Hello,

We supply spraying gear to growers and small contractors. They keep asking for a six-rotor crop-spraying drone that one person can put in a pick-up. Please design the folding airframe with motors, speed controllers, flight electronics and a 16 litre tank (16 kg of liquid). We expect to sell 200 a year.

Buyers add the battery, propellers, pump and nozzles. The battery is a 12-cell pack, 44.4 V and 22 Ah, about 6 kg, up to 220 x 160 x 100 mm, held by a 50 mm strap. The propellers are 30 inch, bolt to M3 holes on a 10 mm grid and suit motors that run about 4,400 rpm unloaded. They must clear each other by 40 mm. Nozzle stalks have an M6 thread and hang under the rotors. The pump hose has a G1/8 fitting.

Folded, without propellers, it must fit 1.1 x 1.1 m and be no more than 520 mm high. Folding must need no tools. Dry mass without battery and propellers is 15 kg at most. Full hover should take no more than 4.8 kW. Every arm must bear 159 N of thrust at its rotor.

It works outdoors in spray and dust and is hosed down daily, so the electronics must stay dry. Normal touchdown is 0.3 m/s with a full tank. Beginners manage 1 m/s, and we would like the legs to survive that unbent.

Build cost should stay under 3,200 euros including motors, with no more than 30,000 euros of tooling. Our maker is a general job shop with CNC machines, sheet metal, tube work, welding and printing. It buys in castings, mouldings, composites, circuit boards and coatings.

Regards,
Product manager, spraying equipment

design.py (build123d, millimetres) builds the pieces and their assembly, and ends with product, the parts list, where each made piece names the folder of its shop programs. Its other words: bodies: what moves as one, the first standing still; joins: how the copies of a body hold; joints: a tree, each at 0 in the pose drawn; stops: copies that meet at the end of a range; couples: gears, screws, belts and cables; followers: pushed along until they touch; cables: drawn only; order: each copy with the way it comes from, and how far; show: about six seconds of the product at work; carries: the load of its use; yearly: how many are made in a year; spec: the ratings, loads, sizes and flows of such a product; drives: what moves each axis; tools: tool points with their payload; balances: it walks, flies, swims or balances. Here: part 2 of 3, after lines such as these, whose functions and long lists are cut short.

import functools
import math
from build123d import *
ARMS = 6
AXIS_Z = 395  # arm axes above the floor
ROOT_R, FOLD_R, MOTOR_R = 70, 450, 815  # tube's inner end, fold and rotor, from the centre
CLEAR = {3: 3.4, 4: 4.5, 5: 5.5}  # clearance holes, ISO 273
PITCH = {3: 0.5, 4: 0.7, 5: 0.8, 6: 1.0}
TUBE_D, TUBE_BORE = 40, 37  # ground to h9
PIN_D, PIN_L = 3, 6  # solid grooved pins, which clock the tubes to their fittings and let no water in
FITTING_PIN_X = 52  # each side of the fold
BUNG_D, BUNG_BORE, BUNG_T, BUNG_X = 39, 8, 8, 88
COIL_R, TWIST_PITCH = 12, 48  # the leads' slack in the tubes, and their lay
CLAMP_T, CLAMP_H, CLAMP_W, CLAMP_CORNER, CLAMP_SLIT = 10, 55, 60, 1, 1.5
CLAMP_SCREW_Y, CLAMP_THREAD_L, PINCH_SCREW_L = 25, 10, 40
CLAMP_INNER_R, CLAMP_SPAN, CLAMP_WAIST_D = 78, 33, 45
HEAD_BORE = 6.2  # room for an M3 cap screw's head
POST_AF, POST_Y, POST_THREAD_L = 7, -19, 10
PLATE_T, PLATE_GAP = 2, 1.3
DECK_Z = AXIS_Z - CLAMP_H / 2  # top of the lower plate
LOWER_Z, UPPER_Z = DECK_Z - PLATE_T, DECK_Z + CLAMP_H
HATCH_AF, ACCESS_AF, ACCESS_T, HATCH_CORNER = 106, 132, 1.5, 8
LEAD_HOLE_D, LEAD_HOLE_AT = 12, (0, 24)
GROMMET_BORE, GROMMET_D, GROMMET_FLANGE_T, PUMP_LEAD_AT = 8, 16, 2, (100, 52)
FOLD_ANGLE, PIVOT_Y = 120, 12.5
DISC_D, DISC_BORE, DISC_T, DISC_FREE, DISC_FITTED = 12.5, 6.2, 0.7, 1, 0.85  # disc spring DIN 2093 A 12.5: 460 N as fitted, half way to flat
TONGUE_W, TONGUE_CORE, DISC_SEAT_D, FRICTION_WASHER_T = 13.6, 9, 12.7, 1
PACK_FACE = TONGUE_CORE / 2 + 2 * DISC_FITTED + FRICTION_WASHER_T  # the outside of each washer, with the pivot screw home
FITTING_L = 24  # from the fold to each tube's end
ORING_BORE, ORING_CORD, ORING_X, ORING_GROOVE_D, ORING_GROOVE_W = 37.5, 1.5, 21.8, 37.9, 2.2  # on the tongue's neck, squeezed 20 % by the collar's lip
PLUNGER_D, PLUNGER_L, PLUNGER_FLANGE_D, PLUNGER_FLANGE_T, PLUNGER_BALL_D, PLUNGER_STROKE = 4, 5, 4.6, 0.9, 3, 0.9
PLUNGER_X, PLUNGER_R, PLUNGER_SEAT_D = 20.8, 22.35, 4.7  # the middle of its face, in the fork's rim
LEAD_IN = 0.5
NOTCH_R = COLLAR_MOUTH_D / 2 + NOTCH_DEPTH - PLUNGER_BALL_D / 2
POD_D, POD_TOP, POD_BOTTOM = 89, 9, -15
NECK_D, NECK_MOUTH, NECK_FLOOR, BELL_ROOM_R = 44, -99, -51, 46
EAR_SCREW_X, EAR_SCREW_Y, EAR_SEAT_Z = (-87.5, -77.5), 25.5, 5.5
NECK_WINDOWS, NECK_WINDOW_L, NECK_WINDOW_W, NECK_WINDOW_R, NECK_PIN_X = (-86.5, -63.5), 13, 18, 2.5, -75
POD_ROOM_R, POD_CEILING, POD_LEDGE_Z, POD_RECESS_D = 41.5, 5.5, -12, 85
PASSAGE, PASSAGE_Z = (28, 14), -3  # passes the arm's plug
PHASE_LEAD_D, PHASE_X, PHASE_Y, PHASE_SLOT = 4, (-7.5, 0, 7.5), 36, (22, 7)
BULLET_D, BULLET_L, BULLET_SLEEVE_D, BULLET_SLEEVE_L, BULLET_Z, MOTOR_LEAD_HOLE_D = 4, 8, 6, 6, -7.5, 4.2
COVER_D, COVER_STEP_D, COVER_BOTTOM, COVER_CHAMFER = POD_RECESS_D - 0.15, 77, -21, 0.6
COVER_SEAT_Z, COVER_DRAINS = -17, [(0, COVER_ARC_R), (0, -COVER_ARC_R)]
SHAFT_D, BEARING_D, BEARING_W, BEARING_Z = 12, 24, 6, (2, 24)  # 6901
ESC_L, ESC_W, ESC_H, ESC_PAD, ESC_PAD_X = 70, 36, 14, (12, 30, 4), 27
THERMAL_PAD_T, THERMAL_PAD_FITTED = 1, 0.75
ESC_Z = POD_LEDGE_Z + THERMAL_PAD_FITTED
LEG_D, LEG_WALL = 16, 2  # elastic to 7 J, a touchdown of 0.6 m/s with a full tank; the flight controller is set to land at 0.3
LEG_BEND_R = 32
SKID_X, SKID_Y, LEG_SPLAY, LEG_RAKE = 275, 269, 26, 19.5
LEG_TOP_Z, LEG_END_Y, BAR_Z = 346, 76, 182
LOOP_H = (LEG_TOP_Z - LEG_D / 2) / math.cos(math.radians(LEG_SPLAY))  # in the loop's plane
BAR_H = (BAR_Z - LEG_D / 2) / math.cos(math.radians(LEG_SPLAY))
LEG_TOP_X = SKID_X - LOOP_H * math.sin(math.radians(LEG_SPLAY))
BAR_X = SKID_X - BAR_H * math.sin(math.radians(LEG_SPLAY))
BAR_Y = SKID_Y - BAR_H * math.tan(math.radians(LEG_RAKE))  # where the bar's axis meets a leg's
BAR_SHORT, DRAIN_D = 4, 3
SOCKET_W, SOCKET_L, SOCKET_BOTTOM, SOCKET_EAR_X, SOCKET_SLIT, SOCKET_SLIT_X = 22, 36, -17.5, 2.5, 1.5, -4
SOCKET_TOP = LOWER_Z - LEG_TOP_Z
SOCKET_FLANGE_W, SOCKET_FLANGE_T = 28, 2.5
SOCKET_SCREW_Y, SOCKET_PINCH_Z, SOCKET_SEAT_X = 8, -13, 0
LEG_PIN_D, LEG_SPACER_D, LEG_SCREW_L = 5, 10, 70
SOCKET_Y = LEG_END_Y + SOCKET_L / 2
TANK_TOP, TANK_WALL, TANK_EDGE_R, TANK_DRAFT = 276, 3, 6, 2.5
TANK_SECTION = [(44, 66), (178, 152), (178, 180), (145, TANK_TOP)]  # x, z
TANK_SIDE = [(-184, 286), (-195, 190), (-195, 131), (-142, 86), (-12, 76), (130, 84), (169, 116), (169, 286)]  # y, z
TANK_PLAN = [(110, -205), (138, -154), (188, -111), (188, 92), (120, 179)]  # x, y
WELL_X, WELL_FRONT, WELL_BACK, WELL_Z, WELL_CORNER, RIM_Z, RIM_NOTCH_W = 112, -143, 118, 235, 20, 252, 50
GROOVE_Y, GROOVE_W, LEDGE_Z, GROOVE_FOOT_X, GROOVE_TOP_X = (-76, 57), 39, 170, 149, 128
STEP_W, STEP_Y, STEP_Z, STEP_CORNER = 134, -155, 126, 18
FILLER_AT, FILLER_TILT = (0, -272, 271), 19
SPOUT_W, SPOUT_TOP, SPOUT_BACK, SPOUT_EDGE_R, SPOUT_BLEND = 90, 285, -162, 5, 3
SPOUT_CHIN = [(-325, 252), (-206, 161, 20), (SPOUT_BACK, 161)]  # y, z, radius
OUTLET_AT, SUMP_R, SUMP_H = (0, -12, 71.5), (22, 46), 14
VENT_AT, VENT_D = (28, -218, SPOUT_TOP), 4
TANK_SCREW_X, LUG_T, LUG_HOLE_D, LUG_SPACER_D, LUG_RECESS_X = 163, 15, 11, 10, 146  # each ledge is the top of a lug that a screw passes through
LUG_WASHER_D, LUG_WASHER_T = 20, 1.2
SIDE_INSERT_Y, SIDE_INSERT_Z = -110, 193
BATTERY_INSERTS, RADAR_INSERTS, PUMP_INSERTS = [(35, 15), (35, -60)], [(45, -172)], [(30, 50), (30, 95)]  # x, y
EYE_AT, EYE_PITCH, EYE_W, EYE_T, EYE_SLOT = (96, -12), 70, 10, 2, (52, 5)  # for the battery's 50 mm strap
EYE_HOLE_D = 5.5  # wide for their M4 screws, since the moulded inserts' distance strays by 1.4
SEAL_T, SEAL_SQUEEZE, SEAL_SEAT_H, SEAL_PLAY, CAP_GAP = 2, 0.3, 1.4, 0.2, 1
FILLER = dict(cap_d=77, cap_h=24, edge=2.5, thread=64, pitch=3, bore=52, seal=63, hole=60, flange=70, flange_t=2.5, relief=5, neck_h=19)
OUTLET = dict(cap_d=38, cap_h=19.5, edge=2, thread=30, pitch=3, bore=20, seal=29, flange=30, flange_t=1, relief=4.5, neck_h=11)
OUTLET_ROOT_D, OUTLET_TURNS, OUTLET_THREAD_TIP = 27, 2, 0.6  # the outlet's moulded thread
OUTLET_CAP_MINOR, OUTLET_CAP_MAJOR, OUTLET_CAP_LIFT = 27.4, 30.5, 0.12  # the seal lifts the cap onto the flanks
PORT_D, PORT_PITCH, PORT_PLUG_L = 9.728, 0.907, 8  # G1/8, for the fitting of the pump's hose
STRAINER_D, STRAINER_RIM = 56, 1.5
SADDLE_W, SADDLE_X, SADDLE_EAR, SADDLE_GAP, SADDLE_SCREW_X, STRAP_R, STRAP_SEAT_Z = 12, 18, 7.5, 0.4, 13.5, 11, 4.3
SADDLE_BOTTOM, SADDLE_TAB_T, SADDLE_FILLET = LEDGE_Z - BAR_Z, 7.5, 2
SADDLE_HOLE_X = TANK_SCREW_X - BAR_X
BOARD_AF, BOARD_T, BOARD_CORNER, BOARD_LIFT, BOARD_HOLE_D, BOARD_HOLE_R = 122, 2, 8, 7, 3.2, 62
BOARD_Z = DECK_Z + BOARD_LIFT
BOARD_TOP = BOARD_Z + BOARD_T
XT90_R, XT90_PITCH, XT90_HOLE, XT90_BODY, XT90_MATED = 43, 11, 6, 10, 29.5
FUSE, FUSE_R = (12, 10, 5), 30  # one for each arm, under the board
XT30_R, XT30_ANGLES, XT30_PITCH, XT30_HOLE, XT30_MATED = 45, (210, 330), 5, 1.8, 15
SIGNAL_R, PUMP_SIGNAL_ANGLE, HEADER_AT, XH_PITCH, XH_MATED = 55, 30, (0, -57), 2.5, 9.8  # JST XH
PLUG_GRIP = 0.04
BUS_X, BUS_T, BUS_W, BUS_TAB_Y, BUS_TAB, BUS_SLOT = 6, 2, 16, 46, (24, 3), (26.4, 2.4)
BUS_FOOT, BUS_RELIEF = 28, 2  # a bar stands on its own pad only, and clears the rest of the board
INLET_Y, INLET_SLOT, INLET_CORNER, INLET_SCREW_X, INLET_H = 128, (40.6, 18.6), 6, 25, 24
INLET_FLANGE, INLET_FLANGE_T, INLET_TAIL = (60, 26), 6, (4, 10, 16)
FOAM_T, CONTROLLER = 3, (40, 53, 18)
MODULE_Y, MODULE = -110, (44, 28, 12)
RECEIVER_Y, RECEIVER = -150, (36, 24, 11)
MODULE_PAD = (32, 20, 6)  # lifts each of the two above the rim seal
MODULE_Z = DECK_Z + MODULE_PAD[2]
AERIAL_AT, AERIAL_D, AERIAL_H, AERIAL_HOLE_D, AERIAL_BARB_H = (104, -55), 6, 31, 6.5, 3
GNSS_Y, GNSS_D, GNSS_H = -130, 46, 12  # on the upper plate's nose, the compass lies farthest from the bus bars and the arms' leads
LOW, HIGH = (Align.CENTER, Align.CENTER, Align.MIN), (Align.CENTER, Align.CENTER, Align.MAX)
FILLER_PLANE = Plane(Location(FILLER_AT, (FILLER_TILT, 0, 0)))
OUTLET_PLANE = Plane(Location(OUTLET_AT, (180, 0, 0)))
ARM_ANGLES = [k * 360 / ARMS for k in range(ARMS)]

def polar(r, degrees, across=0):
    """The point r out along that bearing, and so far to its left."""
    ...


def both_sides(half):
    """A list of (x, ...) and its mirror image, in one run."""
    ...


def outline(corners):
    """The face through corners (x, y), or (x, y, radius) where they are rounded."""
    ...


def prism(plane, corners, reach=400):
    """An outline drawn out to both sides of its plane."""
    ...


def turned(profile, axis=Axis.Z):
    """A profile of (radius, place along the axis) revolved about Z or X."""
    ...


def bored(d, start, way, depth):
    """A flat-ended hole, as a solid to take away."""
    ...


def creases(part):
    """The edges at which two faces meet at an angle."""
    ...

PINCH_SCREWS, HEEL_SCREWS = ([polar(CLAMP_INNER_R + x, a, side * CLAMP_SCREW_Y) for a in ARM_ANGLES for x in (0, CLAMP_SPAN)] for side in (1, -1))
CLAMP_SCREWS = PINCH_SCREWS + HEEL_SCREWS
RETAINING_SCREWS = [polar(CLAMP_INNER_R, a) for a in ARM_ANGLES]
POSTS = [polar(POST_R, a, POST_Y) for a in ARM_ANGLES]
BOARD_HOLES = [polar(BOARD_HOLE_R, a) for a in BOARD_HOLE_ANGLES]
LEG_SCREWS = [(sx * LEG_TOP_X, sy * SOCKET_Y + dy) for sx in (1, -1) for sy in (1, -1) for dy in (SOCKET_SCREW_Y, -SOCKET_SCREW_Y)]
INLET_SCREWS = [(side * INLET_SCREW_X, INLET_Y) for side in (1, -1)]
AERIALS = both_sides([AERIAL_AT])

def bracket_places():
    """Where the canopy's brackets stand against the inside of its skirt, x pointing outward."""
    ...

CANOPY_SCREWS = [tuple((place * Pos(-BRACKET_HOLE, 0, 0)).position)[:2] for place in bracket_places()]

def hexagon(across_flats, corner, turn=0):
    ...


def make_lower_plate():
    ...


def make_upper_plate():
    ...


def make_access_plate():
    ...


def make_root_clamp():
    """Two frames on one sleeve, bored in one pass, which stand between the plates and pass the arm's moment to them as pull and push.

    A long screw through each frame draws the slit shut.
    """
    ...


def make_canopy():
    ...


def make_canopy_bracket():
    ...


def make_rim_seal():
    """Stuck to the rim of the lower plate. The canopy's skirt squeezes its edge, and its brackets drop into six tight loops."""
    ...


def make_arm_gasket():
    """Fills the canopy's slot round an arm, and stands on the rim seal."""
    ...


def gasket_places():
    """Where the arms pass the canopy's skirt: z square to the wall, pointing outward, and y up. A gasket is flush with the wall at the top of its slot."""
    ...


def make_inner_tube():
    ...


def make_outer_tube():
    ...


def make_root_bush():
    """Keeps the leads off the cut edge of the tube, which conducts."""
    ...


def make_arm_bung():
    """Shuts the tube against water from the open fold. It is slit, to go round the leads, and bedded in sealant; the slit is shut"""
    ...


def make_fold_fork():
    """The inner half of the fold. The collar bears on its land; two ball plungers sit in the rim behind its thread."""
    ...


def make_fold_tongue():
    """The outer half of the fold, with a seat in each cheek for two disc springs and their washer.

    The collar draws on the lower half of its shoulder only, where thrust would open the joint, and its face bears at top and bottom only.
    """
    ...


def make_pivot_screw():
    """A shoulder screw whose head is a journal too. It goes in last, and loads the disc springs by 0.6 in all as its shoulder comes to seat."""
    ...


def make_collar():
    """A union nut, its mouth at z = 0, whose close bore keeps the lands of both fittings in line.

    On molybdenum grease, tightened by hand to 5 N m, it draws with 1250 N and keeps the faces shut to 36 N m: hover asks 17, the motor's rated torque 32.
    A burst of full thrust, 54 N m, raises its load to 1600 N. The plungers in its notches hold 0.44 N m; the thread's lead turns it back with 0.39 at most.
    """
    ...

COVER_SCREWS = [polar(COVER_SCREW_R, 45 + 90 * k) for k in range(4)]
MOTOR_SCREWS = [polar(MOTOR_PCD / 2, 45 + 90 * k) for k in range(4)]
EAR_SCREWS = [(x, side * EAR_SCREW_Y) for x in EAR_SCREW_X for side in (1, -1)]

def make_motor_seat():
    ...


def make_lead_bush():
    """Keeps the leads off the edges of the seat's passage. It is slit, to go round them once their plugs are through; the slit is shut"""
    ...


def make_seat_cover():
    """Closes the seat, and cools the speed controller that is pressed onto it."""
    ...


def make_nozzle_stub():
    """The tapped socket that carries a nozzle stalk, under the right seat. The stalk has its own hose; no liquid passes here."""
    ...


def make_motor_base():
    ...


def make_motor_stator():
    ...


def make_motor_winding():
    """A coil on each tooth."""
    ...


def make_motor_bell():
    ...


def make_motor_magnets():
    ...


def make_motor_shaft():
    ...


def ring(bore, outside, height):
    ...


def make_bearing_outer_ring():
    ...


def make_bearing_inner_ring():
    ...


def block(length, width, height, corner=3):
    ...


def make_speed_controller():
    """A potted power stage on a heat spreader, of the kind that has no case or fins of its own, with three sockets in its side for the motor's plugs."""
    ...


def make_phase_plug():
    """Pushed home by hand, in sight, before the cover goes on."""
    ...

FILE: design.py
# ---------------------------------------------------------------- landing gear

LEG_TOP_Y = SKID_Y - LOOP_H * math.tan(math.radians(LEG_RAKE))
LEG_PIN_WAY = Vector(0, *polar(1, 90 + LEG_SPLAY))  # level, once the loop stands at its splay
LEG_PIN_STARTS = [Vector(side * SOCKET_Y, LOOP_H, 0) - LEG_PIN_WAY * LEG_D / 2 for side in (1, -1)]


def make_landing_loop():
    """In its own plane: x along the skid, y up the legs."""
    with BuildPart() as loop:
        with BuildLine() as path:
            FilletPolyline(*both_sides([(LEG_END_Y, LOOP_H), (LEG_TOP_Y, LOOP_H), (SKID_Y, 0)]), radius=LEG_BEND_R)
        with BuildSketch(Plane((LEG_END_Y, LOOP_H, 0), z_dir=(1, 0, 0))):
            Circle(LEG_D / 2)
            Circle(LEG_D / 2 - LEG_WALL, mode=Mode.SUBTRACT)
        sweep(path=path.wire())
        add(bored(DRAIN_D, (0, 0, 0), (0, -1, 0), LEG_D), mode=Mode.SUBTRACT)
        add([bored(LEG_PIN_D, start - LEG_PIN_WAY, LEG_PIN_WAY, LEG_D + 2) for start in LEG_PIN_STARTS], mode=Mode.SUBTRACT)
    return loop.part


def make_crossbar():
    """Sawn to the legs' rake and coped to fit them."""
    slope = math.tan(math.radians(LEG_RAKE))
    with BuildPart() as bar:
        with BuildSketch(Plane.YZ):
            Circle(LEG_D / 2)
            Circle(LEG_D / 2 - LEG_WALL, mode=Mode.SUBTRACT)
        extrude(amount=BAR_Y + 5, both=True)
        add(prism(Plane.XY, both_sides([(BAR_Y - BAR_SHORT + 10 * slope, -10), (BAR_Y - BAR_SHORT - 10 * slope, 10)]), 10), mode=Mode.INTERSECT)
        for side in (1, -1):
            with Locations(Location((side * BAR_Y, 0, 0), (0, 0, side * LEG_RAKE))):
                Cylinder(LEG_D / 2, 60, rotation=(90, 0, 0), mode=Mode.SUBTRACT)
        add(bored(DRAIN_D, (0, 0, 0), (0, -1, 0), LEG_D), mode=Mode.SUBTRACT)
    return bar.part


SOCKET_SECTION = [(-SOCKET_W / 2, SOCKET_BOTTOM, 1), (SOCKET_EAR_X, SOCKET_BOTTOM, 1), (SOCKET_EAR_X, -10.9, 4.2), (SOCKET_W / 2, -6, 8),
                  *both_sides([(SOCKET_W / 2, SOCKET_TOP - 2 * SOCKET_FLANGE_T, 4.2), (SOCKET_FLANGE_W / 2, SOCKET_TOP - SOCKET_FLANGE_T), (SOCKET_FLANGE_W / 2, SOCKET_TOP)])]


def make_leg_bracket():
    """A cross pin sets the loop's splay and bears its torque; the two pinch screws, which face outward, take up the play."""
    with BuildPart() as bracket:
        add(prism(Plane.XZ, SOCKET_SECTION, SOCKET_L / 2))
        Cylinder(LEG_D / 2, SOCKET_L, rotation=(90, 0, 0), mode=Mode.SUBTRACT)
        chamfer(bracket.edges(Select.LAST).filter_by(GeomType.CIRCLE), LEAD_IN)
        with Locations((SOCKET_SLIT_X, 0, 0)):
            Box(SOCKET_SLIT, SOCKET_L, 20, align=HIGH, mode=Mode.SUBTRACT)
        for y in (SOCKET_SCREW_Y, -SOCKET_SCREW_Y):
            add(bored(4, (0, y, 0), (0, 0, 1), SOCKET_TOP), mode=Mode.SUBTRACT)  # M4
            add([bored(3, (SOCKET_SLIT_X, y, SOCKET_PINCH_Z), (-1, 0, 0), SOCKET_W), bored(CLEAR[3], (SOCKET_SLIT_X, y, SOCKET_PINCH_Z), (1, 0, 0), SOCKET_W),
                 bored(HEAD_BORE, (SOCKET_SEAT_X, y, SOCKET_PINCH_Z), (1, 0, 0), SOCKET_W)], mode=Mode.SUBTRACT)  # M3
        Cylinder(LEG_PIN_D / 2, SOCKET_FLANGE_W, rotation=(0, 90, 0), mode=Mode.SUBTRACT)
    return bracket.part


def saddle_outline():
    tab, end = SADDLE_BOTTOM + SADDLE_TAB_T, round(SADDLE_HOLE_X - 7)
    with BuildSketch(mode=Mode.PRIVATE) as sketch:
        add(outline([(end, SADDLE_BOTTOM), (5, SADDLE_BOTTOM), (11, -SADDLE_EAR, 4), (SADDLE_X, -SADDLE_EAR, 1), (SADDLE_X, -SADDLE_GAP), (-SADDLE_X, -SADDLE_GAP), (-SADDLE_X, tab, SADDLE_FILLET + 0.2), (end, tab, 1)]))
        Circle(LEG_D / 2, mode=Mode.SUBTRACT)
    return sketch.sketch


def make_tank_saddle():
    with BuildPart() as saddle:
        extrude(Plane.XZ * saddle_outline(), amount=SADDLE_W / 2, both=True)
        with Locations((SADDLE_SCREW_X, 0, 0), (-SADDLE_SCREW_X, 0, 0)):
            Hole(3 / 2)  # M3
        with Locations((SADDLE_HOLE_X, 0, 0)):
            Hole(5 / 2)  # M5
    return saddle.part


def strap_outline():
    with BuildSketch(mode=Mode.PRIVATE) as sketch:
        Circle(STRAP_R)
        RectangleRounded(2 * SADDLE_X, 2 * SADDLE_EAR, 1)
        fillet([v for v in sketch.vertices() if abs(v.Y - SADDLE_EAR) < 0.01 and abs(v.X) < STRAP_R], 4)
        Circle(LEG_D / 2, mode=Mode.SUBTRACT)
        with Locations((0, SADDLE_GAP)):
            Rectangle(50, 20, align=(Align.CENTER, Align.MAX), mode=Mode.SUBTRACT)
    return sketch.sketch


def make_tank_strap():
    with BuildPart() as strap:
        extrude(Plane.XZ * strap_outline(), amount=SADDLE_W / 2, both=True)
        for x in (SADDLE_SCREW_X, -SADDLE_SCREW_X):
            add([bored(CLEAR[3], (x, 0, 0), (0, 0, 1), STRAP_R), bored(HEAD_BORE, (x, 0, STRAP_SEAT_Z), (0, 0, 1), STRAP_R)], mode=Mode.SUBTRACT)
    return strap.part


# ---------------------------------------------------------------- tank

def floor_z(y):
    """The underside of the tank behind its outlet."""
    (y0, z0), (y1, z1) = TANK_SIDE[4:6]
    return z0 + (z1 - z0) * (y - y0) / (y1 - y0)


TANK_LUGS = [(side * TANK_SCREW_X, y, LEDGE_Z - LUG_T) for side in (1, -1) for y in GROOVE_Y]  # the middle of each one's underside
EYE_SCREWS = [(x, y + side * EYE_PITCH / 2) for x, y in both_sides([EYE_AT]) for side in (1, -1)]
FLANK = Vector(TANK_SECTION[3][0] - TANK_SECTION[2][0], 0, TANK_SECTION[3][1] - TANK_SECTION[2][1])
SIDE_INSERT_X = TANK_SECTION[2][0] + (SIDE_INSERT_Z - TANK_SECTION[2][1]) * FLANK.X / FLANK.Z
INSERT_D, INSERT_L = 4, 6
# z runs out of each mouth. The inserts are drawn at the size of their pockets; their knurl is 0.6 larger
INSERT_PLACES = [*[Pos(*at, WELL_Z) for at in EYE_SCREWS + both_sides(BATTERY_INSERTS)],
                 *[Pos(*at, STEP_Z) * Rot(180, 0, 0) for at in both_sides(RADAR_INSERTS)],
                 *[Pos(x, y, floor_z(y) + 0.2) * Rot(180, 0, 0) for x, y in both_sides(PUMP_INSERTS)],
                 *[Location(Plane((side * SIDE_INSERT_X, SIDE_INSERT_Y, SIDE_INSERT_Z), z_dir=(side * FLANK.Z, 0, -FLANK.X))) for side in (1, -1)]]


def pocket(corners, floor, depth):
    """What a core of the mould takes away: an outline at the height floor, widening upward by the draft, or downward if depth is negative."""
    with BuildPart(mode=Mode.PRIVATE) as part:
        extrude(Plane.XY.offset(floor) * outline(corners), amount=depth)
        draft(part.faces().sort_by(Axis.Z)[1:-1], Plane((0, 0, floor), z_dir=(0, 0, -depth)), TANK_DRAFT)
    return part.part


def flanks(x0, x1, y):
    """The plan of a groove or a recess."""
    return [(x, y + side * GROOVE_W / 2) for x, side in ((x0, -1), (x1, -1), (x1, 1), (x0, 1))]


def tank_hull():
    """Before its edges are rounded: a faceted hull with a battery well, four grooves and a step."""
    over, slope = TANK_TOP + 20, math.tan(math.radians(TANK_DRAFT))
    lean, taper = (GROOVE_TOP_X - GROOVE_FOOT_X) / (TANK_TOP - LEDGE_Z), (TANK_TOP - WELL_Z) * slope
    with BuildPart(mode=Mode.PRIVATE) as well:
        add(pocket(both_sides([(WELL_X - taper, WELL_FRONT + taper, WELL_CORNER - taper), (WELL_X - taper, 200)]), WELL_Z, over - WELL_Z))
        add(prism(Plane.YZ, [(-200, WELL_Z), (WELL_BACK - (RIM_Z - WELL_Z) * slope, WELL_Z), (WELL_BACK, RIM_Z), (220, RIM_Z), (220, over), (-200, over)]), mode=Mode.INTERSECT)
        add(pocket(both_sides([(RIM_NOTCH_W / 2, 100), (RIM_NOTCH_W / 2, 200)]), WELL_Z, over - WELL_Z))
    with BuildPart(mode=Mode.PRIVATE) as hull:
        add(prism(Plane.XZ, both_sides(TANK_SECTION)))
        add(prism(Plane.YZ, TANK_SIDE), mode=Mode.INTERSECT)
        add(prism(Plane.XY, both_sides(TANK_PLAN)), mode=Mode.INTERSECT)
        add(well.part, mode=Mode.SUBTRACT)
        groove = [(GROOVE_FOOT_X, LEDGE_Z), (200, LEDGE_Z), (200, over), (GROOVE_FOOT_X + lean * (over - LEDGE_Z), over)]
        for side in (1, -1):
            for y in GROOVE_Y:
                add(pocket(flanks(side * 100, side * 200, y), LEDGE_Z, over - LEDGE_Z) & prism(Plane.XZ, [(side * x, z) for x, z in groove]), mode=Mode.SUBTRACT)
        add(pocket(both_sides([(STEP_W / 2, -250), (STEP_W / 2, STEP_Y, STEP_CORNER)]), STEP_Z, -80), mode=Mode.SUBTRACT)
    return hull.part


def lug_recess(side, y):
    """Under a groove's ledge, which it turns into a lug."""
    with BuildPart(mode=Mode.PRIVATE) as recess:
        add(pocket(flanks(side * LUG_RECESS_X, side * 200, y), LEDGE_Z - LUG_T, -50))
        fillet(recess.edges(), TANK_EDGE_R)
    return recess.part


def tank_spout():
    slope = math.tan(math.radians(FILLER_TILT))
    with BuildPart(mode=Mode.PRIVATE) as spout:
        with BuildSketch(FILLER_PLANE):
            Circle(SPOUT_W / 2)
            Rectangle(SPOUT_W, 150, align=(Align.CENTER, Align.MIN))
        extrude(amount=200, both=True)
        brow, lip = FILLER_AT[1] + (SPOUT_TOP - FILLER_AT[2]) / slope, SPOUT_CHIN[0][0]
        add(prism(Plane.YZ, [(SPOUT_BACK, SPOUT_TOP), (brow, SPOUT_TOP, 30), (lip, FILLER_AT[2] + (lip - FILLER_AT[1]) * slope), *SPOUT_CHIN]), mode=Mode.INTERSECT)
        fillet(creases(spout.part), SPOUT_EDGE_R)
    return spout.part


@functools.cache
def tank_skin():
    """The tank as a solid: the hull, rounded, with the spout on its front."""
    hull, spout = tank_hull(), tank_spout()
    with BuildPart(mode=Mode.PRIVATE) as skin:
        add(hull)
        fillet(creases(skin.part), TANK_EDGE_R)
        add([lug_recess(side, y) for side in (1, -1) for y in GROOVE_Y], mode=Mode.SUBTRACT)
        fillet(creases(skin.part), TANK_EDGE_R)
        add(spout)
        fillet(creases(skin.part), SPOUT_BLEND)
    return skin.part


def outlet_helix(root_d, tip_d, start, turns):
    """Whole turns of the outlet's thread from that height on: right-handed, with 60 degree flanks."""
    pitch, tip = OUTLET["pitch"], OUTLET_THREAD_TIP / 2
    foot = tip + (tip_d - root_d) / 2 * math.tan(math.radians(30))
    with BuildPart(mode=Mode.PRIVATE) as turn:
        with BuildLine() as path:
            Helix(pitch, pitch, root_d / 2)
        sweep(Plane.XZ * outline([(root_d / 2, -foot), (tip_d / 2, -tip), (tip_d / 2, tip), (root_d / 2, foot)]), path.line, is_frenet=True)
    return [Pos(0, 0, start + k * pitch) * Rot(0, 0, 360 * start / pitch) * turn.part for k in range(turns)]


def sump(inset=0):
    """The cone at the tank's lowest point, with the outlet's neck."""
    shift = inset * (math.hypot(SUMP_R[1] - SUMP_R[0], SUMP_H) - SUMP_R[1] + SUMP_R[0]) / SUMP_H
    r, end = OUTLET_ROOT_D / 2 - inset, inset - OUTLET["neck_h"]
    neck = [(r, end), (r, inset, inset)] if inset else [(r - LEAD_IN, end), (r, end + LEAD_IN), (r, 0)]
    return Pos(OUTLET_AT) * turned([(0, end), *neck, (SUMP_R[0] - shift, inset, 10 - inset), (SUMP_R[1] - shift, SUMP_H + inset), (0, SUMP_H + inset)])


def mould_pins(wall=0):
    """The pockets of the inserts and the holes through the lugs; with a wall, the plastic that forms round them."""
    r, deep = (INSERT_D + 1) / 2 + wall, INSERT_L + 1.5 + wall
    pin = turned([(0, 1), (r, 1), (r, -deep, wall) if wall else (r, -deep), (0, -deep)])
    return [*[place * pin for place in INSERT_PLACES], *[bored(LUG_HOLE_D + 2 * wall, (x, y, z - 1), (0, 0, 1), LUG_T + 2) for x, y, z in TANK_LUGS]]


@functools.cache
def tank_form():
    """What fills the mould."""
    with BuildPart(mode=Mode.PRIVATE) as form:
        add([tank_skin(), sump()])
        add([Location(OUTLET_PLANE) * turn for turn in outlet_helix(OUTLET_ROOT_D - 0.4, OUTLET["thread"], OUTLET["pitch"], OUTLET_TURNS)])
        add(mould_pins(), mode=Mode.SUBTRACT)
    return form.part


TANK_OPENINGS = [(FILLER_PLANE, FILLER["hole"]), (OUTLET_PLANE.offset(OUTLET["neck_h"]), OUTLET["bore"]), (Plane(VENT_AT), VENT_D)]


def make_tank():
    with BuildPart(mode=Mode.PRIVATE) as room:
        add(tank_skin())
        offset(amount=-TANK_WALL)
        add(sump(TANK_WALL))
        add(mould_pins(TANK_WALL), mode=Mode.SUBTRACT)
    with BuildPart() as tank:
        add(tank_form())
        add(room.part, mode=Mode.SUBTRACT)
        add([bored(d, plane.offset(1).origin, -plane.z_dir, TANK_WALL + 3) for plane, d in TANK_OPENINGS], mode=Mode.SUBTRACT)
    return tank.part


def make_strap_eye():
    """A footman loop. The battery's strap runs under its bridge."""
    end, half, high = EYE_PITCH / 2 + EYE_W / 2, EYE_SLOT[0] / 2, EYE_SLOT[1]
    over = both_sides([(end, EYE_T), (half + EYE_T, EYE_T, 1), (half + EYE_T, high + EYE_T, 1 + EYE_T)])
    under = both_sides([(end, 0), (half, 0, 1 + EYE_T), (half, high, 1)])
    with BuildPart() as eye:
        add(prism(Plane.YZ, over + under[::-1], EYE_W / 2))
        with GridLocations(0, EYE_PITCH, 1, 2):
            Hole(EYE_HOLE_D / 2)
    return eye.part


def neck_profile(n):
    """A threaded neck with the pilot and flange by which it is spin-welded into the tank, above the liquid. It leans, and wouldn't leave the mould"""
    r, root, start, pilot = n["thread"] / 2, n["thread"] / 2 - 0.7 * n["pitch"], n["flange_t"] + n["relief"], n["hole"] / 2 - 0.05
    return [(n["bore"] / 2, -TANK_WALL), (pilot - LEAD_IN, -TANK_WALL), (pilot, LEAD_IN - TANK_WALL), (pilot, 0), (n["flange"] / 2, 0), (n["flange"] / 2, n["flange_t"]), (root, n["flange_t"]),
            (root, start), (r, start), (r, n["neck_h"] - 1), (r - 1, n["neck_h"]), (n["bore"] / 2, n["neck_h"])]


def make_filler_neck():
    with BuildPart() as neck:
        add(turned(neck_profile(FILLER)))
        add(bored(STRAINER_D, (0, 0, FILLER["neck_h"]), (0, 0, -1), STRAINER_RIM), mode=Mode.SUBTRACT)
    return neck.part


def cap_levels(n):
    """Where a cap's thread starts and ends, and its ceiling."""
    ceiling = n["neck_h"] + SEAL_T - SEAL_SQUEEZE
    return n["flange_t"] + 1, ceiling - n["relief"], ceiling


def cap(n, bore):
    (start, end, ceiling), relief, skirt, seat = cap_levels(n), n["thread"] / 2 + 0.4, n["flange"] / 2 + 0.5, (n["seal"] + SEAL_PLAY) / 2
    with BuildPart() as part:
        add(turned([(0, n["cap_h"]), (n["cap_d"] / 2, n["cap_h"], n["edge"]), (n["cap_d"] / 2, CAP_GAP), (skirt, CAP_GAP), (skirt, start), (bore / 2, start), (bore / 2, end),
                    (relief, end), (relief, ceiling - SEAL_SEAT_H), (seat, ceiling - SEAL_SEAT_H), (seat, ceiling), (0, ceiling)]))
    return part.part


def make_filler_cap():
    return cap(FILLER, FILLER["thread"])


def make_outlet_cap():
    """Its port is plugged as delivered. The hose fitting of the user's pump goes in the plug's place, and the cap comes off for rinsing."""
    with BuildPart() as part:
        add(cap(OUTLET, OUTLET_CAP_MINOR))
        for turn in outlet_helix(OUTLET_CAP_MINOR - 0.4, OUTLET_CAP_MAJOR, -2, OUTLET_TURNS + 2):
            add(Pos(0, 0, OUTLET_CAP_LIFT) * turn, mode=Mode.SUBTRACT)
        Hole(PORT_D / 2)
    return part.part


def make_outlet_plug():
    r = PORT_D / 2
    with BuildPart() as plug:
        add(turned([(0, 0), (r - LEAD_IN, 0), (r, -LEAD_IN), (r, LEAD_IN - PORT_PLUG_L), (r - LEAD_IN, -PORT_PLUG_L), (0, -PORT_PLUG_L)]))
        with BuildSketch():
            RegularPolygon(5 / 2, 6, major_radius=False)
        extrude(amount=-PORT_PLUG_L / 2, mode=Mode.SUBTRACT)
    return plug.part


def make_filler_seal():
    return ring(FILLER["bore"], FILLER["seal"], SEAL_T)


def make_outlet_seal():
    return ring(OUTLET["bore"], OUTLET["seal"], SEAL_T)


def make_strainer():
    r, depth = FILLER["bore"] / 2 - 1, 18
    with BuildPart() as strainer:
        add(turned([(0, -depth), (r - 2, -depth), (r, 0), (STRAINER_D / 2 - 0.2, 0), (STRAINER_D / 2 - 0.2, STRAINER_RIM), (r - 1, STRAINER_RIM), (r - 3, 1 - depth), (0, 1 - depth)]))
        with PolarLocations(13, 6), Locations((0, 0, -depth)):
            Cylinder(5.5, 4, mode=Mode.SUBTRACT)
        with Locations((0, 0, -depth)):
            Cylinder(5.5, 4, mode=Mode.SUBTRACT)
    return strainer.part


def make_vent_valve():
    r = VENT_D / 2
    with BuildPart() as valve:
        add(turned([(0, 1), (r + 0.5, 1), (r + 1, 0), (r, 0), (r, -TANK_WALL), (r + 0.5, -TANK_WALL), (0.5, -9), (0, -9)]))
    return valve.part


# ---------------------------------------------------------------- electrics

def make_distribution_board():
    with BuildPart() as board:
        with BuildSketch():
            add(hexagon(BOARD_AF, BOARD_CORNER, 30))
            with Locations(*BOARD_HOLES):
                Circle(BOARD_HOLE_D / 2, mode=Mode.SUBTRACT)
            with Locations(*both_sides([(BUS_X, BUS_TAB_Y)])):
                SlotOverall(*BUS_SLOT, rotation=90, mode=Mode.SUBTRACT)
            with PolarLocations(XT90_R, ARMS), GridLocations(0, XT90_PITCH, 1, 2):
                Circle(XT90_HOLE / 2, mode=Mode.SUBTRACT)
            with Locations(*[polar(XT30_R + side * XT30_PITCH / 2, a) for a in XT30_ANGLES for side in (1, -1)]):
                Circle(XT30_HOLE / 2, mode=Mode.SUBTRACT)
        extrude(amount=BOARD_T)
    return board.part


def bus_bar_outline():
    """x runs aft and y up from the board: a foot with a tab through the board, a run clear of the board, and a crank up to the battery socket's tail."""
    front, heel, back = BUS_TAB_Y - BUS_FOOT / 2, BUS_TAB_Y + BUS_FOOT / 2, INLET_Y + INLET_TAIL[1] / 2
    rise, top = DECK_Z + INLET_H + 0.5 - BOARD_TOP, BUS_RELIEF + BUS_W
    knee, mitre = INLET_Y - INLET_SLOT[1] / 2 - 2, BUS_W * math.tan(math.radians(45 / 2))
    ankle = knee - rise + BUS_RELIEF
    with BuildSketch(mode=Mode.PRIVATE) as sketch:
        add(outline([(front, 0), (heel, 0), (heel, BUS_RELIEF, 1), (ankle, BUS_RELIEF, 5), (knee, rise, 5), (back, rise, 1), (back, rise + BUS_W, 2), (knee - mitre, rise + BUS_W, 5), (ankle - mitre, top, 5), (front, top, 2)]))
        with Locations((BUS_TAB_Y, 0)):
            RectangleRounded(BUS_TAB[0], 2 * BUS_TAB[1], 0.5)
    return sketch.sketch


def make_bus_bar():
    """32 square millimetres of tinned copper. Heat-shrink covers it from its foot to the socket's tail, and silicone its soldered ends"""
    with BuildPart() as bar:
        extrude(bus_bar_outline(), amount=BUS_T)
    return bar.part


def keyed(width, depth, key):
    """The section of an XT plug, its two poles along y."""
    x, y = depth / 2, width / 2
    return outline([(-x, -y), (x, -y), (x, y - key), (x - key, y), (key - x, y), (-x, y - key)])


def xt_socket(width, depth, body, nose):
    with BuildPart() as socket:
        extrude(keyed(width, depth, depth / 4), amount=body)
        extrude(keyed(width - 2 + PLUG_GRIP, depth - 2 + PLUG_GRIP, depth / 4 - 0.5), amount=body + nose)
    return socket.part


def xt_plug(width, depth, length, nose):
    with BuildPart() as plug:
        extrude(keyed(width, depth, depth / 4), amount=length)
        extrude(keyed(width - 2, depth - 2, depth / 4 - 0.5), amount=nose, mode=Mode.SUBTRACT)
    return plug.part


def make_arm_socket():
    return xt_socket(21, 10.3, XT90_BODY, 10)  # XT90


def make_arm_plug():
    return xt_plug(21, 10.3, XT90_MATED - XT90_BODY, 10)


def make_auxiliary_socket():
    return xt_socket(10.2, 5.2, 5, 5)  # XT30


def make_auxiliary_plug():
    return xt_plug(10.2, 5.2, XT30_MATED - 5, 5)


def xh_socket(poles):
    with BuildPart() as socket:
        Box(5.8, XH_PITCH * (poles + 1), 7, align=LOW)
        with Locations((0, 0, 2)):
            Box(4.2, XH_PITCH * (poles + 1) - 1.8, 5, align=LOW, mode=Mode.SUBTRACT)
    return socket.part


def xh_plug(poles):
    with BuildPart() as plug:
        Box(4.2 + PLUG_GRIP, XH_PITCH * (poles + 1) - 1.8 + PLUG_GRIP, XH_MATED - 2, align=LOW)
        with Locations((0, 0, XH_MATED - 3)):
            Box(5, XH_PITCH * (poles + 1), 1, align=LOW)
    return plug.part


def make_signal_socket():
    return xh_socket(3)


def make_signal_plug():
    return xh_plug(3)


def make_controller_socket():
    return xh_socket(9)


def make_controller_plug():
    return xh_plug(9)

def make_battery_socket():
    """Its gasketed flange stands on the lower plate, and its mouth lies flush with the underside, out of the battery's way."""
    width, depth = (size - 0.6 for size in INLET_SLOT)
    with BuildPart() as socket:
        with BuildSketch(Plane.XY.offset(-PLATE_T)):
            RectangleRounded(width, depth, INLET_CORNER)
        extrude(amount=PLATE_T + INLET_H)
        with BuildSketch():
            SlotOverall(*INLET_FLANGE)
        extrude(amount=INLET_FLANGE_T)
        with Locations(*both_sides([(BUS_X + (BUS_T + INLET_TAIL[0]) / 2, 0, INLET_H)])):
            Box(*INLET_TAIL, align=LOW)
        with Locations((INLET_SCREW_X, 0, 0), (-INLET_SCREW_X, 0, 0)):
            Hole(3 / 2)  # M3
        with Locations(*both_sides([(width / 4, 0, -PLATE_T)])):
            Cylinder(6, 20, align=LOW, mode=Mode.SUBTRACT)
    return socket.part


def module(width, length, height):
    """A cased electronic unit with a row of sockets at each end."""
    with BuildPart() as case:
        with BuildSketch():
            RectangleRounded(width, length, 3)
        extrude(amount=height)
        chamfer(case.edges().group_by(Axis.Z)[-1], 1)
        with Locations(*[(0, side * length / 2, height - 4) for side in (1, -1)]):
            Box(width - 12, 1, 3, mode=Mode.SUBTRACT)
    return case.part


def make_flight_controller():
    return module(*CONTROLLER)


def make_power_module():
    return module(*MODULE)


def make_receiver():
    return module(*RECEIVER)


def make_aerial():
    """Its rubber foot snaps into the lower plate, whose underside is z = 0. It hangs below, in sight of the pilot."""
    r, neck = AERIAL_D / 2, AERIAL_HOLE_D / 2
    with BuildPart() as aerial:
        add(turned([(0, -AERIAL_H), (r, -AERIAL_H, 2), (r, -3), (neck + 1.5, -2), (neck + 1.5, 0), (neck, 0), (neck, PLATE_T), (neck + 0.5, PLATE_T), (r - 1, PLATE_T + AERIAL_BARB_H), (0, PLATE_T + AERIAL_BARB_H)]))
    return aerial.part


def make_controller_pad():
    return block(CONTROLLER[0] - 4, CONTROLLER[1] - 4, FOAM_T)


def make_satellite_receiver():
    with BuildPart() as puck:
        add(turned([(0, 0), (GNSS_D / 2, 0), (GNSS_D / 2, GNSS_H, 5), (0, GNSS_H)]))
    return puck.part


# ---------------------------------------------------------------- standard parts

def screw(d, length, head, key):
    with BuildPart() as part:
        add(turned([(0, -length), (0.38 * d, -length), (d / 2, 0.12 * d - length), (d / 2, 0), *head, (0, head[-1][1])]))
        with BuildSketch(Plane.XY.offset(head[-1][1])):
            RegularPolygon(key / 2, 6, major_radius=False)
        extrude(amount=-0.55 * head[-1][1], mode=Mode.SUBTRACT)
    return part.part


def make_cap_screw(d, length):
    r = {3: 5.5, 4: 7, 5: 8.5}[d] / 2
    return screw(d, length, [(r, 0), (r, 0.9 * d), (0.9 * r, d)], {3: 2.5, 4: 3, 5: 4}[d])


def make_button_screw(d, length):
    r, h = 0.95 * d, 0.55 * d
    return screw(d, length, [(r, 0), (r, 0.15 * h), (0.75 * r, 0.75 * h, 0.5 * d), (0.42 * r, h)], {3: 2, 4: 2.5, 5: 3}[d])


def make_grooved_pin(d, length):
    with BuildPart() as pin:
        Cylinder(d / 2, length, align=HIGH)
        chamfer(pin.edges().filter_by(GeomType.CIRCLE), d / 10)
    return pin.part


def make_disc_spring():
    """Drawn unloaded, its outer edge on z = 0."""
    with BuildPart() as disc:
        add(turned([(DISC_D / 2, 0), (DISC_D / 2, DISC_T), (DISC_BORE / 2, DISC_FREE), (DISC_BORE / 2, DISC_FREE - DISC_T)]))
    return disc.part


def make_plunger_body():
    """Its face is z = 0. Its mouth is rolled in, and keeps the ball."""
    r, flange, ball, lip = (PLUNGER_D + PLUG_GRIP) / 2, PLUNGER_FLANGE_D / 2, PLUNGER_BALL_D / 2, 0.2
    mouth = math.sqrt(ball**2 - (ball - PLUNGER_STROKE - lip) ** 2)
    with BuildPart() as body:
        add(turned([(0, -PLUNGER_L), (r - 0.3, -PLUNGER_L), (r, 0.3 - PLUNGER_L), (r, -PLUNGER_FLANGE_T), (flange, -PLUNGER_FLANGE_T), (flange, 0), (mouth, 0), (mouth, -lip),
                    (ball + 0.05, -lip), (ball + 0.05, 0.4 - PLUNGER_L), (0, 0.4 - PLUNGER_L)]))
    return body.part


def make_plunger_ball():
    with BuildPart() as ball:
        Sphere(PLUNGER_BALL_D / 2)
    return ball.part


def make_grommet(panel, blind=False):
    """Its panel lies under z = 0. A blind one is closed by a skin, until a lead is pushed through."""
    bore, r, flange, t = GROMMET_BORE / 2, LEAD_HOLE_D / 2, GROMMET_D / 2, GROMMET_FLANGE_T
    with BuildPart() as grommet:
        add(turned([(bore, t, 0.4), (flange, t, 0.8), (flange, 0, 0.8), (r, 0), (r, -panel), (flange, -panel, 0.8), (flange, -panel - t, 0.8), (bore, -panel - t, 0.4)]))
        if blind:
            Cylinder(bore, 0.6, align=HIGH)
    return grommet.part


def make_hexagon_part(across_flats, height, thread, depth):
    """A nut, or a post tapped from both ends."""
    with BuildPart() as part:
        with BuildSketch():
            RegularPolygon(across_flats / 2, 6, major_radius=False, rotation=30)
        extrude(amount=height)
        add([bored(thread, (0, 0, 0), (0, 0, 1), depth), bored(thread, (0, 0, height), (0, 0, -1), depth)], mode=Mode.SUBTRACT)
    return part.part


def make_insert(d, length):
    with BuildPart() as insert:
        Cylinder((d + 1) / 2, length, align=HIGH)
        Hole(d / 2)
    return insert.part


def make_o_ring():
    with BuildPart() as o_ring:
        Torus((ORING_BORE + ORING_CORD) / 2, ORING_CORD / 2)
    return o_ring.part


# ---------------------------------------------------------------- assembly

ARM_PLACES = [Pos(0, 0, AXIS_Z) * Rot(0, 0, a) for a in ARM_ANGLES]
FOLD_PLACES = [arm * Pos(FOLD_R, 0, 0) for arm in ARM_PLACES]
SEAT_PLACES = [arm * Pos(MOTOR_R, 0, 0) for arm in ARM_PLACES]
MOTOR_PLACES = [seat * Pos(0, 0, POD_TOP) for seat in SEAT_PLACES]
LOOP_PLACES = [Rot(0, 0, a) * Pos(SKID_X, 0, LEG_D / 2) * Rot(0, -LEG_SPLAY, 0) * Location(Plane.YZ) for a in (0, 180)]
SOCKET_PLACES = [Rot(0, 0, a) * Pos(LEG_TOP_X, side * SOCKET_Y, LEG_TOP_Z) for a in (0, 180) for side in (1, -1)]
SADDLE_PLACES = [Pos(side * BAR_X, y, BAR_Z) * Rot(0, 0, 90 - 90 * side) for side in (1, -1) for y in GROOVE_Y]
BOARD_PLACES = [Pos(0, 0, BOARD_TOP) * Rot(0, 0, a) for a in ARM_ANGLES]
AUXILIARY_PLACES = [Pos(*polar(XT30_R, a), BOARD_TOP) * Rot(0, 0, a + 90) for a in XT30_ANGLES]
SIGNAL_PLACES = [*[place * Pos(SIGNAL_R, 0, 0) for place in BOARD_PLACES], Rot(0, 0, PUMP_SIGNAL_ANGLE) * Pos(XT30_R, 0, BOARD_TOP)]
HEADER_PLACE = Pos(*HEADER_AT, BOARD_TOP) * Rot(0, 0, 90)
ACCESS_TOP = UPPER_Z + PLATE_T + ACCESS_T
FLIP, ALONG_X, ALONG_Y = Rot(180, 0, 0), Rot(0, 90, 0), Rot(-90, 0, 0)
PIVOT_SIDES = [fold * Pos(0, PIVOT_Y, 0) * side for fold in FOLD_PLACES for side in (Location(), FLIP)]
WASHER_Z = PACK_FACE - FRICTION_WASHER_T
DISC_PLACES = [Pos(0, 0, TONGUE_CORE / 2 + DISC_FREE) * FLIP, Pos(0, 0, WASHER_Z - DISC_FREE)]  # two in series, rim to rim, their inner edges on the tongue and on the washer
PLUNGER_SIDES = [fold * Pos(-PLUNGER_X, 0, 0) * side for fold in FOLD_PLACES for side in (Location(), FLIP)]

if __name__ == "__main__":
    root_clamp, canopy_bracket, limit_post = make_root_clamp(), make_canopy_bracket(), make_hexagon_part(POST_AF, CLAMP_H, 4, POST_THREAD_L)
    inner_tube, outer_tube, fork, tongue, collar = make_inner_tube(), make_outer_tube(), make_fold_fork(), make_fold_tongue(), make_collar()
    root_bush, arm_gasket, o_ring, pivot_screw, disc_spring = make_root_bush(), make_arm_gasket(), make_o_ring(), make_pivot_screw(), make_disc_spring()
    bung, plunger_body, plunger_ball, module_pad = make_arm_bung(), make_plunger_body(), make_plunger_ball(), block(*MODULE_PAD)
    pivot_washer, tube_pin, leg_pin = ring(DISC_BORE, DISC_D, FRICTION_WASHER_T), make_grooved_pin(PIN_D, PIN_L), make_grooved_pin(LEG_PIN_D, SOCKET_W)
    esc_pad, thermal_pad, bus_bar, aerial, strap_eye = block(*ESC_PAD, 1), block(ESC_L - 2, ESC_W - 2, THERMAL_PAD_T), make_bus_bar(), make_aerial(), make_strap_eye()
    seat, bush, cover, esc, phase_plug = make_motor_seat(), make_lead_bush(), make_seat_cover(), make_speed_controller(), make_phase_plug()
    base, stator, winding, bell, magnets, shaft = make_motor_base(), make_motor_stator(), make_motor_winding(), make_motor_bell(), make_motor_magnets(), make_motor_shaft()
    outer_ring, inner_ring = make_bearing_outer_ring(), make_bearing_inner_ring()
    loop, crossbar, leg_bracket, saddle, strap = make_landing_loop(), make_crossbar(), make_leg_bracket(), make_tank_saddle(), make_tank_strap()
    arm_socket, arm_plug, signal_socket, signal_plug, auxiliary_socket = make_arm_socket(), make_arm_plug(), make_signal_socket(), make_signal_plug(), make_auxiliary_socket()
    m3x10, m3x12, leg_screw, pinch_screw = (make_cap_screw(*size) for size in ((3, 10), (3, 12), (4, LEG_SCREW_L), (5, PINCH_SCREW_L)))
    button_m3x8, button_m3x12, button_m3x16 = (make_button_screw(3, length) for length in (8, 12, 16))
    button_m4x8, button_m4x10, button_m5x10, button_m5x25 = (make_button_screw(*size) for size in ((4, 8), (4, 10), (5, 10), (5, 25)))
    spacer, nut, insert, arm_fuse = ring(3.2, 6, BOARD_LIFT), make_hexagon_part(5.5, 4, 3, 4), make_insert(INSERT_D, INSERT_L), block(*FUSE, 1)
    leg_spacer, lug_spacer, lug_washer = ring(4.3, LEG_SPACER_D, CLAMP_H), ring(5.3, LUG_SPACER_D, LUG_T), ring(5.3, LUG_WASHER_D, LUG_WASHER_T)
    filler, outlet = Location(FILLER_PLANE), Location(OUTLET_PLANE)

    assembly = Compound(children=[
        Pos(0, 0, LOWER_Z) * make_lower_plate(),  # Lower plate-1
        Pos(0, 0, UPPER_Z) * make_upper_plate(),  # Upper plate-1
        Pos(0, 0, UPPER_Z + PLATE_T) * make_access_plate(),  # Access plate-1
        *[arm * Pos(CLAMP_INNER_R, 0, 0) * root_clamp for arm in ARM_PLACES],  # Root clamp
        *[Pos(*at, UPPER_Z + PLATE_T) * pinch_screw for at in PINCH_SCREWS],  # Pinch screw
        *[Pos(*at, DECK_Z) * Rot(0, 0, a) * limit_post for at, a in zip(POSTS, ARM_ANGLES)],  # Limit post
        *[Pos(*at, LOWER_Z) * FLIP * button_m5x10 for at in CLAMP_SCREWS],  # Lower plate screw
        *[Pos(*at, LOWER_Z) * FLIP * button_m4x10 for at in POSTS],  # Post screw
        *[Pos(*at, UPPER_Z + PLATE_T) * button_m5x10 for at in HEEL_SCREWS],  # Upper plate screw
        *[Pos(*at, ACCESS_TOP) * button_m4x10 for at in POSTS],  # Access plate screw
        *[Pos(*at, UPPER_Z + PLATE_T) * button_m3x12 for at in RETAINING_SCREWS],  # Retaining screw
        Pos(*LEAD_HOLE_AT, ACCESS_TOP) * make_grommet(ACCESS_T),  # Lead grommet-1
        Pos(*PUMP_LEAD_AT, DECK_Z) * make_grommet(PLATE_T, blind=True),  # Pump lead grommet-1
        Pos(0, 0, DECK_Z) * make_rim_seal(),  # Rim seal-1
        *[place * arm_gasket for place in gasket_places()],  # Arm gasket
        Pos(0, 0, 0) * make_canopy(),  # Canopy-1
        *[place * canopy_bracket for place in bracket_places()],  # Canopy bracket
        *[Pos(*at, LOWER_Z) * FLIP * button_m3x8 for at in CANOPY_SCREWS],  # Canopy screw

        *[arm * Pos(ROOT_R, 0, 0) * inner_tube for arm in ARM_PLACES],  # Inner tube
        *[arm * Pos(ROOT_R, 0, 0) * root_bush for arm in ARM_PLACES],  # Root bush
        *[arm * Pos(BUNG_X, 0, 0) * ALONG_X * bung for arm in ARM_PLACES],  # Arm bung
        *[fold * fork for fold in FOLD_PLACES],  # Fold fork
        *[fold * tongue for fold in FOLD_PLACES],  # Fold tongue
        *[fold * Pos(0, PIVOT_Y, 0) * pivot_screw for fold in FOLD_PLACES],  # Pivot screw, thread lock
        *[side * Pos(0, 0, WASHER_Z) * pivot_washer for side in PIVOT_SIDES],  # Pivot washer
        *[side * place * disc_spring for side in PIVOT_SIDES for place in DISC_PLACES],  # Pivot disc spring
        *[side * Pos(0, 0, PLUNGER_R) * plunger_body for side in PLUNGER_SIDES],  # Collar plunger
        *[side * Pos(0, 0, NOTCH_R) * plunger_ball for side in PLUNGER_SIDES],  # Collar plunger ball
        *[fold * Pos(ORING_X, 0, 0) * ALONG_X * o_ring for fold in FOLD_PLACES],  # Collar O-ring
        *[fold * Pos(-FITTING_L, 0, 0) * ALONG_X * collar for fold in FOLD_PLACES],  # Collar
        *[fold * Pos(FITTING_L, 0, 0) * outer_tube for fold in FOLD_PLACES],  # Outer tube
        *[fold * Pos(side * FITTING_PIN_X, 0, TUBE_D / 2) * tube_pin for fold in FOLD_PLACES for side in (-1, 1)],  # Fitting pin

        *[place * seat for place in SEAT_PLACES],  # Motor seat
        *[place * Pos(NECK_FLOOR, 0, PASSAGE_Z) * bush for place in SEAT_PLACES],  # Lead bush
        *[place * Pos(NECK_PIN_X, 0, NECK_D / 2) * tube_pin for place in SEAT_PLACES],  # Seat pin
        *[place * Pos(*at, EAR_SEAT_Z) * m3x12 for place in SEAT_PLACES for at in EAR_SCREWS],  # Neck screw
        *[place * cover for place in SEAT_PLACES],  # Seat cover
        *[place * Pos(*at, COVER_SEAT_Z) * FLIP * m3x12 for place in SEAT_PLACES for at in COVER_SCREWS],  # Cover screw
        *[place * Pos(0, 0, ESC_Z) * esc for place in SEAT_PLACES],  # Speed controller
        *[place * Pos(side * ESC_PAD_X, 0, POD_CEILING) * FLIP * esc_pad for place in SEAT_PLACES for side in (1, -1)],  # Pressure pad
        *[place * Pos(0, 0, POD_LEDGE_Z) * thermal_pad for place in SEAT_PLACES],  # Thermal pad
        *[place * Pos(x, ESC_W / 2, BULLET_Z) * ALONG_Y * phase_plug for place in SEAT_PLACES for x in PHASE_X],  # Phase plug
        SEAT_PLACES[0] * Pos(0, 0, COVER_BOTTOM) * make_nozzle_stub(),  # Nozzle stub-1
        *[place * Pos(*at, POD_CEILING) * FLIP * button_m4x10 for place in SEAT_PLACES for at in MOTOR_SCREWS],  # Motor screw, thread lock
        *[place * base for place in MOTOR_PLACES],  # Motor base
        *[place * stator for place in MOTOR_PLACES],  # Motor stator
        *[place * winding for place in MOTOR_PLACES],  # Motor winding
        *[place * Pos(0, 0, z) * outer_ring for place in MOTOR_PLACES for z in BEARING_Z],  # Motor bearing outer ring
        *[place * Pos(0, 0, z) * inner_ring for place in MOTOR_PLACES for z in BEARING_Z],  # Motor bearing inner ring
        *[place * shaft for place in MOTOR_PLACES],  # Motor shaft
        *[place * magnets for place in MOTOR_PLACES],  # Motor magnets
        *[place * bell for place in MOTOR_PLACES],  # Motor bell

        *[place * loop for place in LOOP_PLACES],  # Landing loop
        *[place * Pos(0, BAR_H, 0) * crossbar for place in LOOP_PLACES],  # Crossbar
        *[place * leg_bracket for place in SOCKET_PLACES],  # Leg bracket
        *[place * Pos(SOCKET_SEAT_X, side * SOCKET_SCREW_Y, SOCKET_PINCH_Z) * ALONG_X * m3x10 for place in SOCKET_PLACES for side in (1, -1)],  # Leg pinch screw
        *[place * Pos(SOCKET_W / 2, 0, 0) * ALONG_X * leg_pin for place in SOCKET_PLACES],  # Leg pin
        *[Pos(*at, DECK_Z) * leg_spacer for at in LEG_SCREWS],  # Leg spacer
        *[Pos(*at, UPPER_Z + PLATE_T) * leg_screw for at in LEG_SCREWS],  # Leg bracket screw

        Pos(0, 0, 0) * make_tank(),  # Tank-1
        *[place * insert for place in INSERT_PLACES],  # Accessory insert
        *[Pos(*at, WELL_Z) * strap_eye for at in both_sides([EYE_AT])],  # Battery strap eye
        *[Pos(*at, WELL_Z + EYE_T) * button_m4x8 for at in EYE_SCREWS],  # Strap eye screw
        *[place * saddle for place in SADDLE_PLACES],  # Tank saddle
        *[place * strap for place in SADDLE_PLACES],  # Tank strap
        *[Pos(at) * lug_spacer for at in TANK_LUGS],  # Lug spacer
        *[Pos(at) * FLIP * lug_washer for at in TANK_LUGS],  # Lug washer
        *[Pos(at) * FLIP * Pos(0, 0, LUG_WASHER_T) * button_m5x25 for at in TANK_LUGS],  # Tank screw, thread lock
        *[place * Pos(side * SADDLE_SCREW_X, 0, STRAP_SEAT_Z) * m3x10 for place in SADDLE_PLACES for side in (1, -1)],  # Strap screw
        filler * make_filler_neck(),  # Filler neck-1
        filler * Pos(0, 0, FILLER["neck_h"] - STRAINER_RIM) * make_strainer(),  # Strainer-1
        filler * Pos(0, 0, FILLER["neck_h"] - SEAL_SQUEEZE) * make_filler_seal(),  # Filler seal-1
        filler * make_filler_cap(),  # Filler cap-1
        outlet * Pos(0, 0, OUTLET["neck_h"] - SEAL_SQUEEZE) * make_outlet_seal(),  # Outlet seal-1
        outlet * make_outlet_cap(),  # Outlet cap-1
        outlet * Pos(0, 0, OUTLET["cap_h"]) * make_outlet_plug(),  # Outlet plug-1
        Pos(VENT_AT) * make_vent_valve(),  # Vent valve-1

        Pos(0, 0, BOARD_Z) * make_distribution_board(),  # Distribution board-1
        *[Pos(*at, DECK_Z) * spacer for at in BOARD_HOLES],  # Board spacer
        *[Pos(*at, LOWER_Z) * FLIP * button_m3x16 for at in BOARD_HOLES],  # Board screw
        *[Pos(*at, BOARD_TOP) * nut for at in BOARD_HOLES],  # Board nut
        *[Pos(side * BUS_X - BUS_T / 2, 0, BOARD_TOP) * Location(Plane.YZ) * bus_bar for side in (1, -1)],  # Bus bar
        *[place * Pos(FUSE_R, 0, -BOARD_T) * FLIP * arm_fuse for place in BOARD_PLACES],  # Arm fuse
        *[place * Pos(XT90_R, 0, 0) * arm_socket for place in BOARD_PLACES],  # Arm socket
        *[place * Pos(XT90_R, 0, XT90_BODY) * arm_plug for place in BOARD_PLACES],  # Arm plug
        *[place * signal_socket for place in SIGNAL_PLACES],  # Signal socket
        *[place * Pos(0, 0, 2) * signal_plug for place in SIGNAL_PLACES[:ARMS]],  # Signal plug
        *[place * auxiliary_socket for place in AUXILIARY_PLACES],  # Auxiliary socket
        AUXILIARY_PLACES[0] * Pos(0, 0, 5) * make_auxiliary_plug(),  # Auxiliary plug-1
        HEADER_PLACE * make_controller_socket(),  # Controller socket-1
        HEADER_PLACE * Pos(0, 0, 2) * make_controller_plug(),  # Controller plug-1
        Pos(0, INLET_Y, DECK_Z) * make_battery_socket(),  # Battery socket-1
        *[Pos(*at, LOWER_Z) * FLIP * button_m3x8 for at in INLET_SCREWS],  # Battery socket screw
        Pos(0, 0, BOARD_TOP) * make_controller_pad(),  # Controller pad-1
        Pos(0, 0, BOARD_TOP + FOAM_T) * make_flight_controller(),  # Flight controller-1
        *[Pos(0, y, DECK_Z) * module_pad for y in (MODULE_Y, RECEIVER_Y)],  # Module pad
        Pos(0, MODULE_Y, MODULE_Z) * make_power_module(),  # Power module-1
        Pos(0, RECEIVER_Y, MODULE_Z) * make_receiver(),  # Radio receiver-1
        *[Pos(*at, LOWER_Z) * aerial for at in AERIALS],  # Aerial
        Pos(0, GNSS_Y, UPPER_Z + PLATE_T) * make_satellite_receiver(),  # Satellite receiver-1
    ])


# ---------------------------------------------------------------- product

def spot(place, x=0, y=0, z=0):
    return [round(v, 3) for v in (place * Pos(x, y, z)).position]


def way(place, x=0, y=0, z=0):
    return [round(v, 5) for v in (Rot(*place.orientation) * Pos(x, y, z)).position.normalized()]


def copies(name, count, group=0):
    """The names of the copies that belong to one arm, leg or clamp."""
    return [f"{name}-{group * count + i + 1}" for i in range(count)]


def put(names, source=(0, 0, 1), travel=30):
    return {"put": [names] if isinstance(names, str) else names, "from": list(source), "travel": travel}


def thread(male, d, start, end, pitch=None):
    return {"male": male, "d": d, "pitch": pitch or PITCH[d], "from": list(start), "to": list(end)}


def made(folder, material, finish, *threads):
    return {"folder": folder, "material": material, "finish": finish, **({"threads": list(threads)} if threads else {})}


def bought(name, material, finish, grams, *threads):
    return {"bought": name, "material": material, "finish": finish, "grams": grams, **({"threads": list(threads)} if threads else {})}


def standard(name):
    return {"bought": name, "material": "stainless steel A2", "finish": "blackened steel"}


def neck_thread(n):
    return thread(True, n["thread"], (0, 0, n["flange_t"] + n["relief"]), (0, 0, n["neck_h"]), n["pitch"])


def cap_thread(n):
    return thread(False, n["thread"], (0, 0, cap_levels(n)[0]), (0, 0, cap_levels(n)[1]), n["pitch"])


def lead(d, colour, place, *points):
    """A cable through (body, point, direction) in the coordinates of place."""
    return {"d": d, "finish": f"{colour} rubber", "through": [[body, spot(place, *at), way(place, *along)] for body, at, along in points]}


def twisted(body, start, end, strand, coils):
    """A lead's points in a twisted bundle, which lies in so many loose, left-handed coils between two (x, y, z). At both ends the lead is strand, (y, z), off the bundle's middle."""
    quarters = 4 * round((end[0] - start[0]) / TWIST_PITCH)

    def at(k):
        """After k quarter twists; the bundle runs straight for half of one at each end."""
        t = (k + 0.5) / (quarters + 1)
        swell, (_, y, z) = (1 - (2 * t - 1) ** 4) ** 2, start if t < 0.5 else end
        middle = Vector(start[0] + (end[0] - start[0]) * t, (1 - swell) * y, (1 - swell) * z) + Vector(0, *polar(swell * COIL_R, -360 * coils * t))
        return middle + Vector(0, *polar(strand[0], 90 * k, strand[1]))

    first, last = ((body, (x, y + strand[0], z + strand[1]), OUT) for x, y, z in (start, end))
    return [first, *[(body, tuple(at(k)), tuple(at(k + 0.01) - at(k - 0.01))) for k in range(1, quarters)], last]


ALUMINIUM, STAINLESS, FOAM, BLACK, CARBON = "aluminium 6061-T6", "stainless steel 303", "foam", "black anodised", "#2b2b2d plastic"
PLUNGER = f"smooth press-in ball plunger {PLUNGER_D} x {PLUNGER_L} with flange, stainless, heavy spring, 6 to 12 N"
MOTOR = "brushless outrunner motor 8318, 100 KV, 3 kW, 3.4 N m, 36 slots, 42 poles, sensorless"
UP, DOWN, OUT, IN, FORE, AFT, HERE = (0, 0, 1), (0, 0, -1), (1, 0, 0), (-1, 0, 0), (0, -1, 0), (0, 1, 0), Location()
COLLAR_TRAVEL = MOTOR_R + NECK_MOUTH - FOLD_R - FITTING_L  # as far as the motor seat
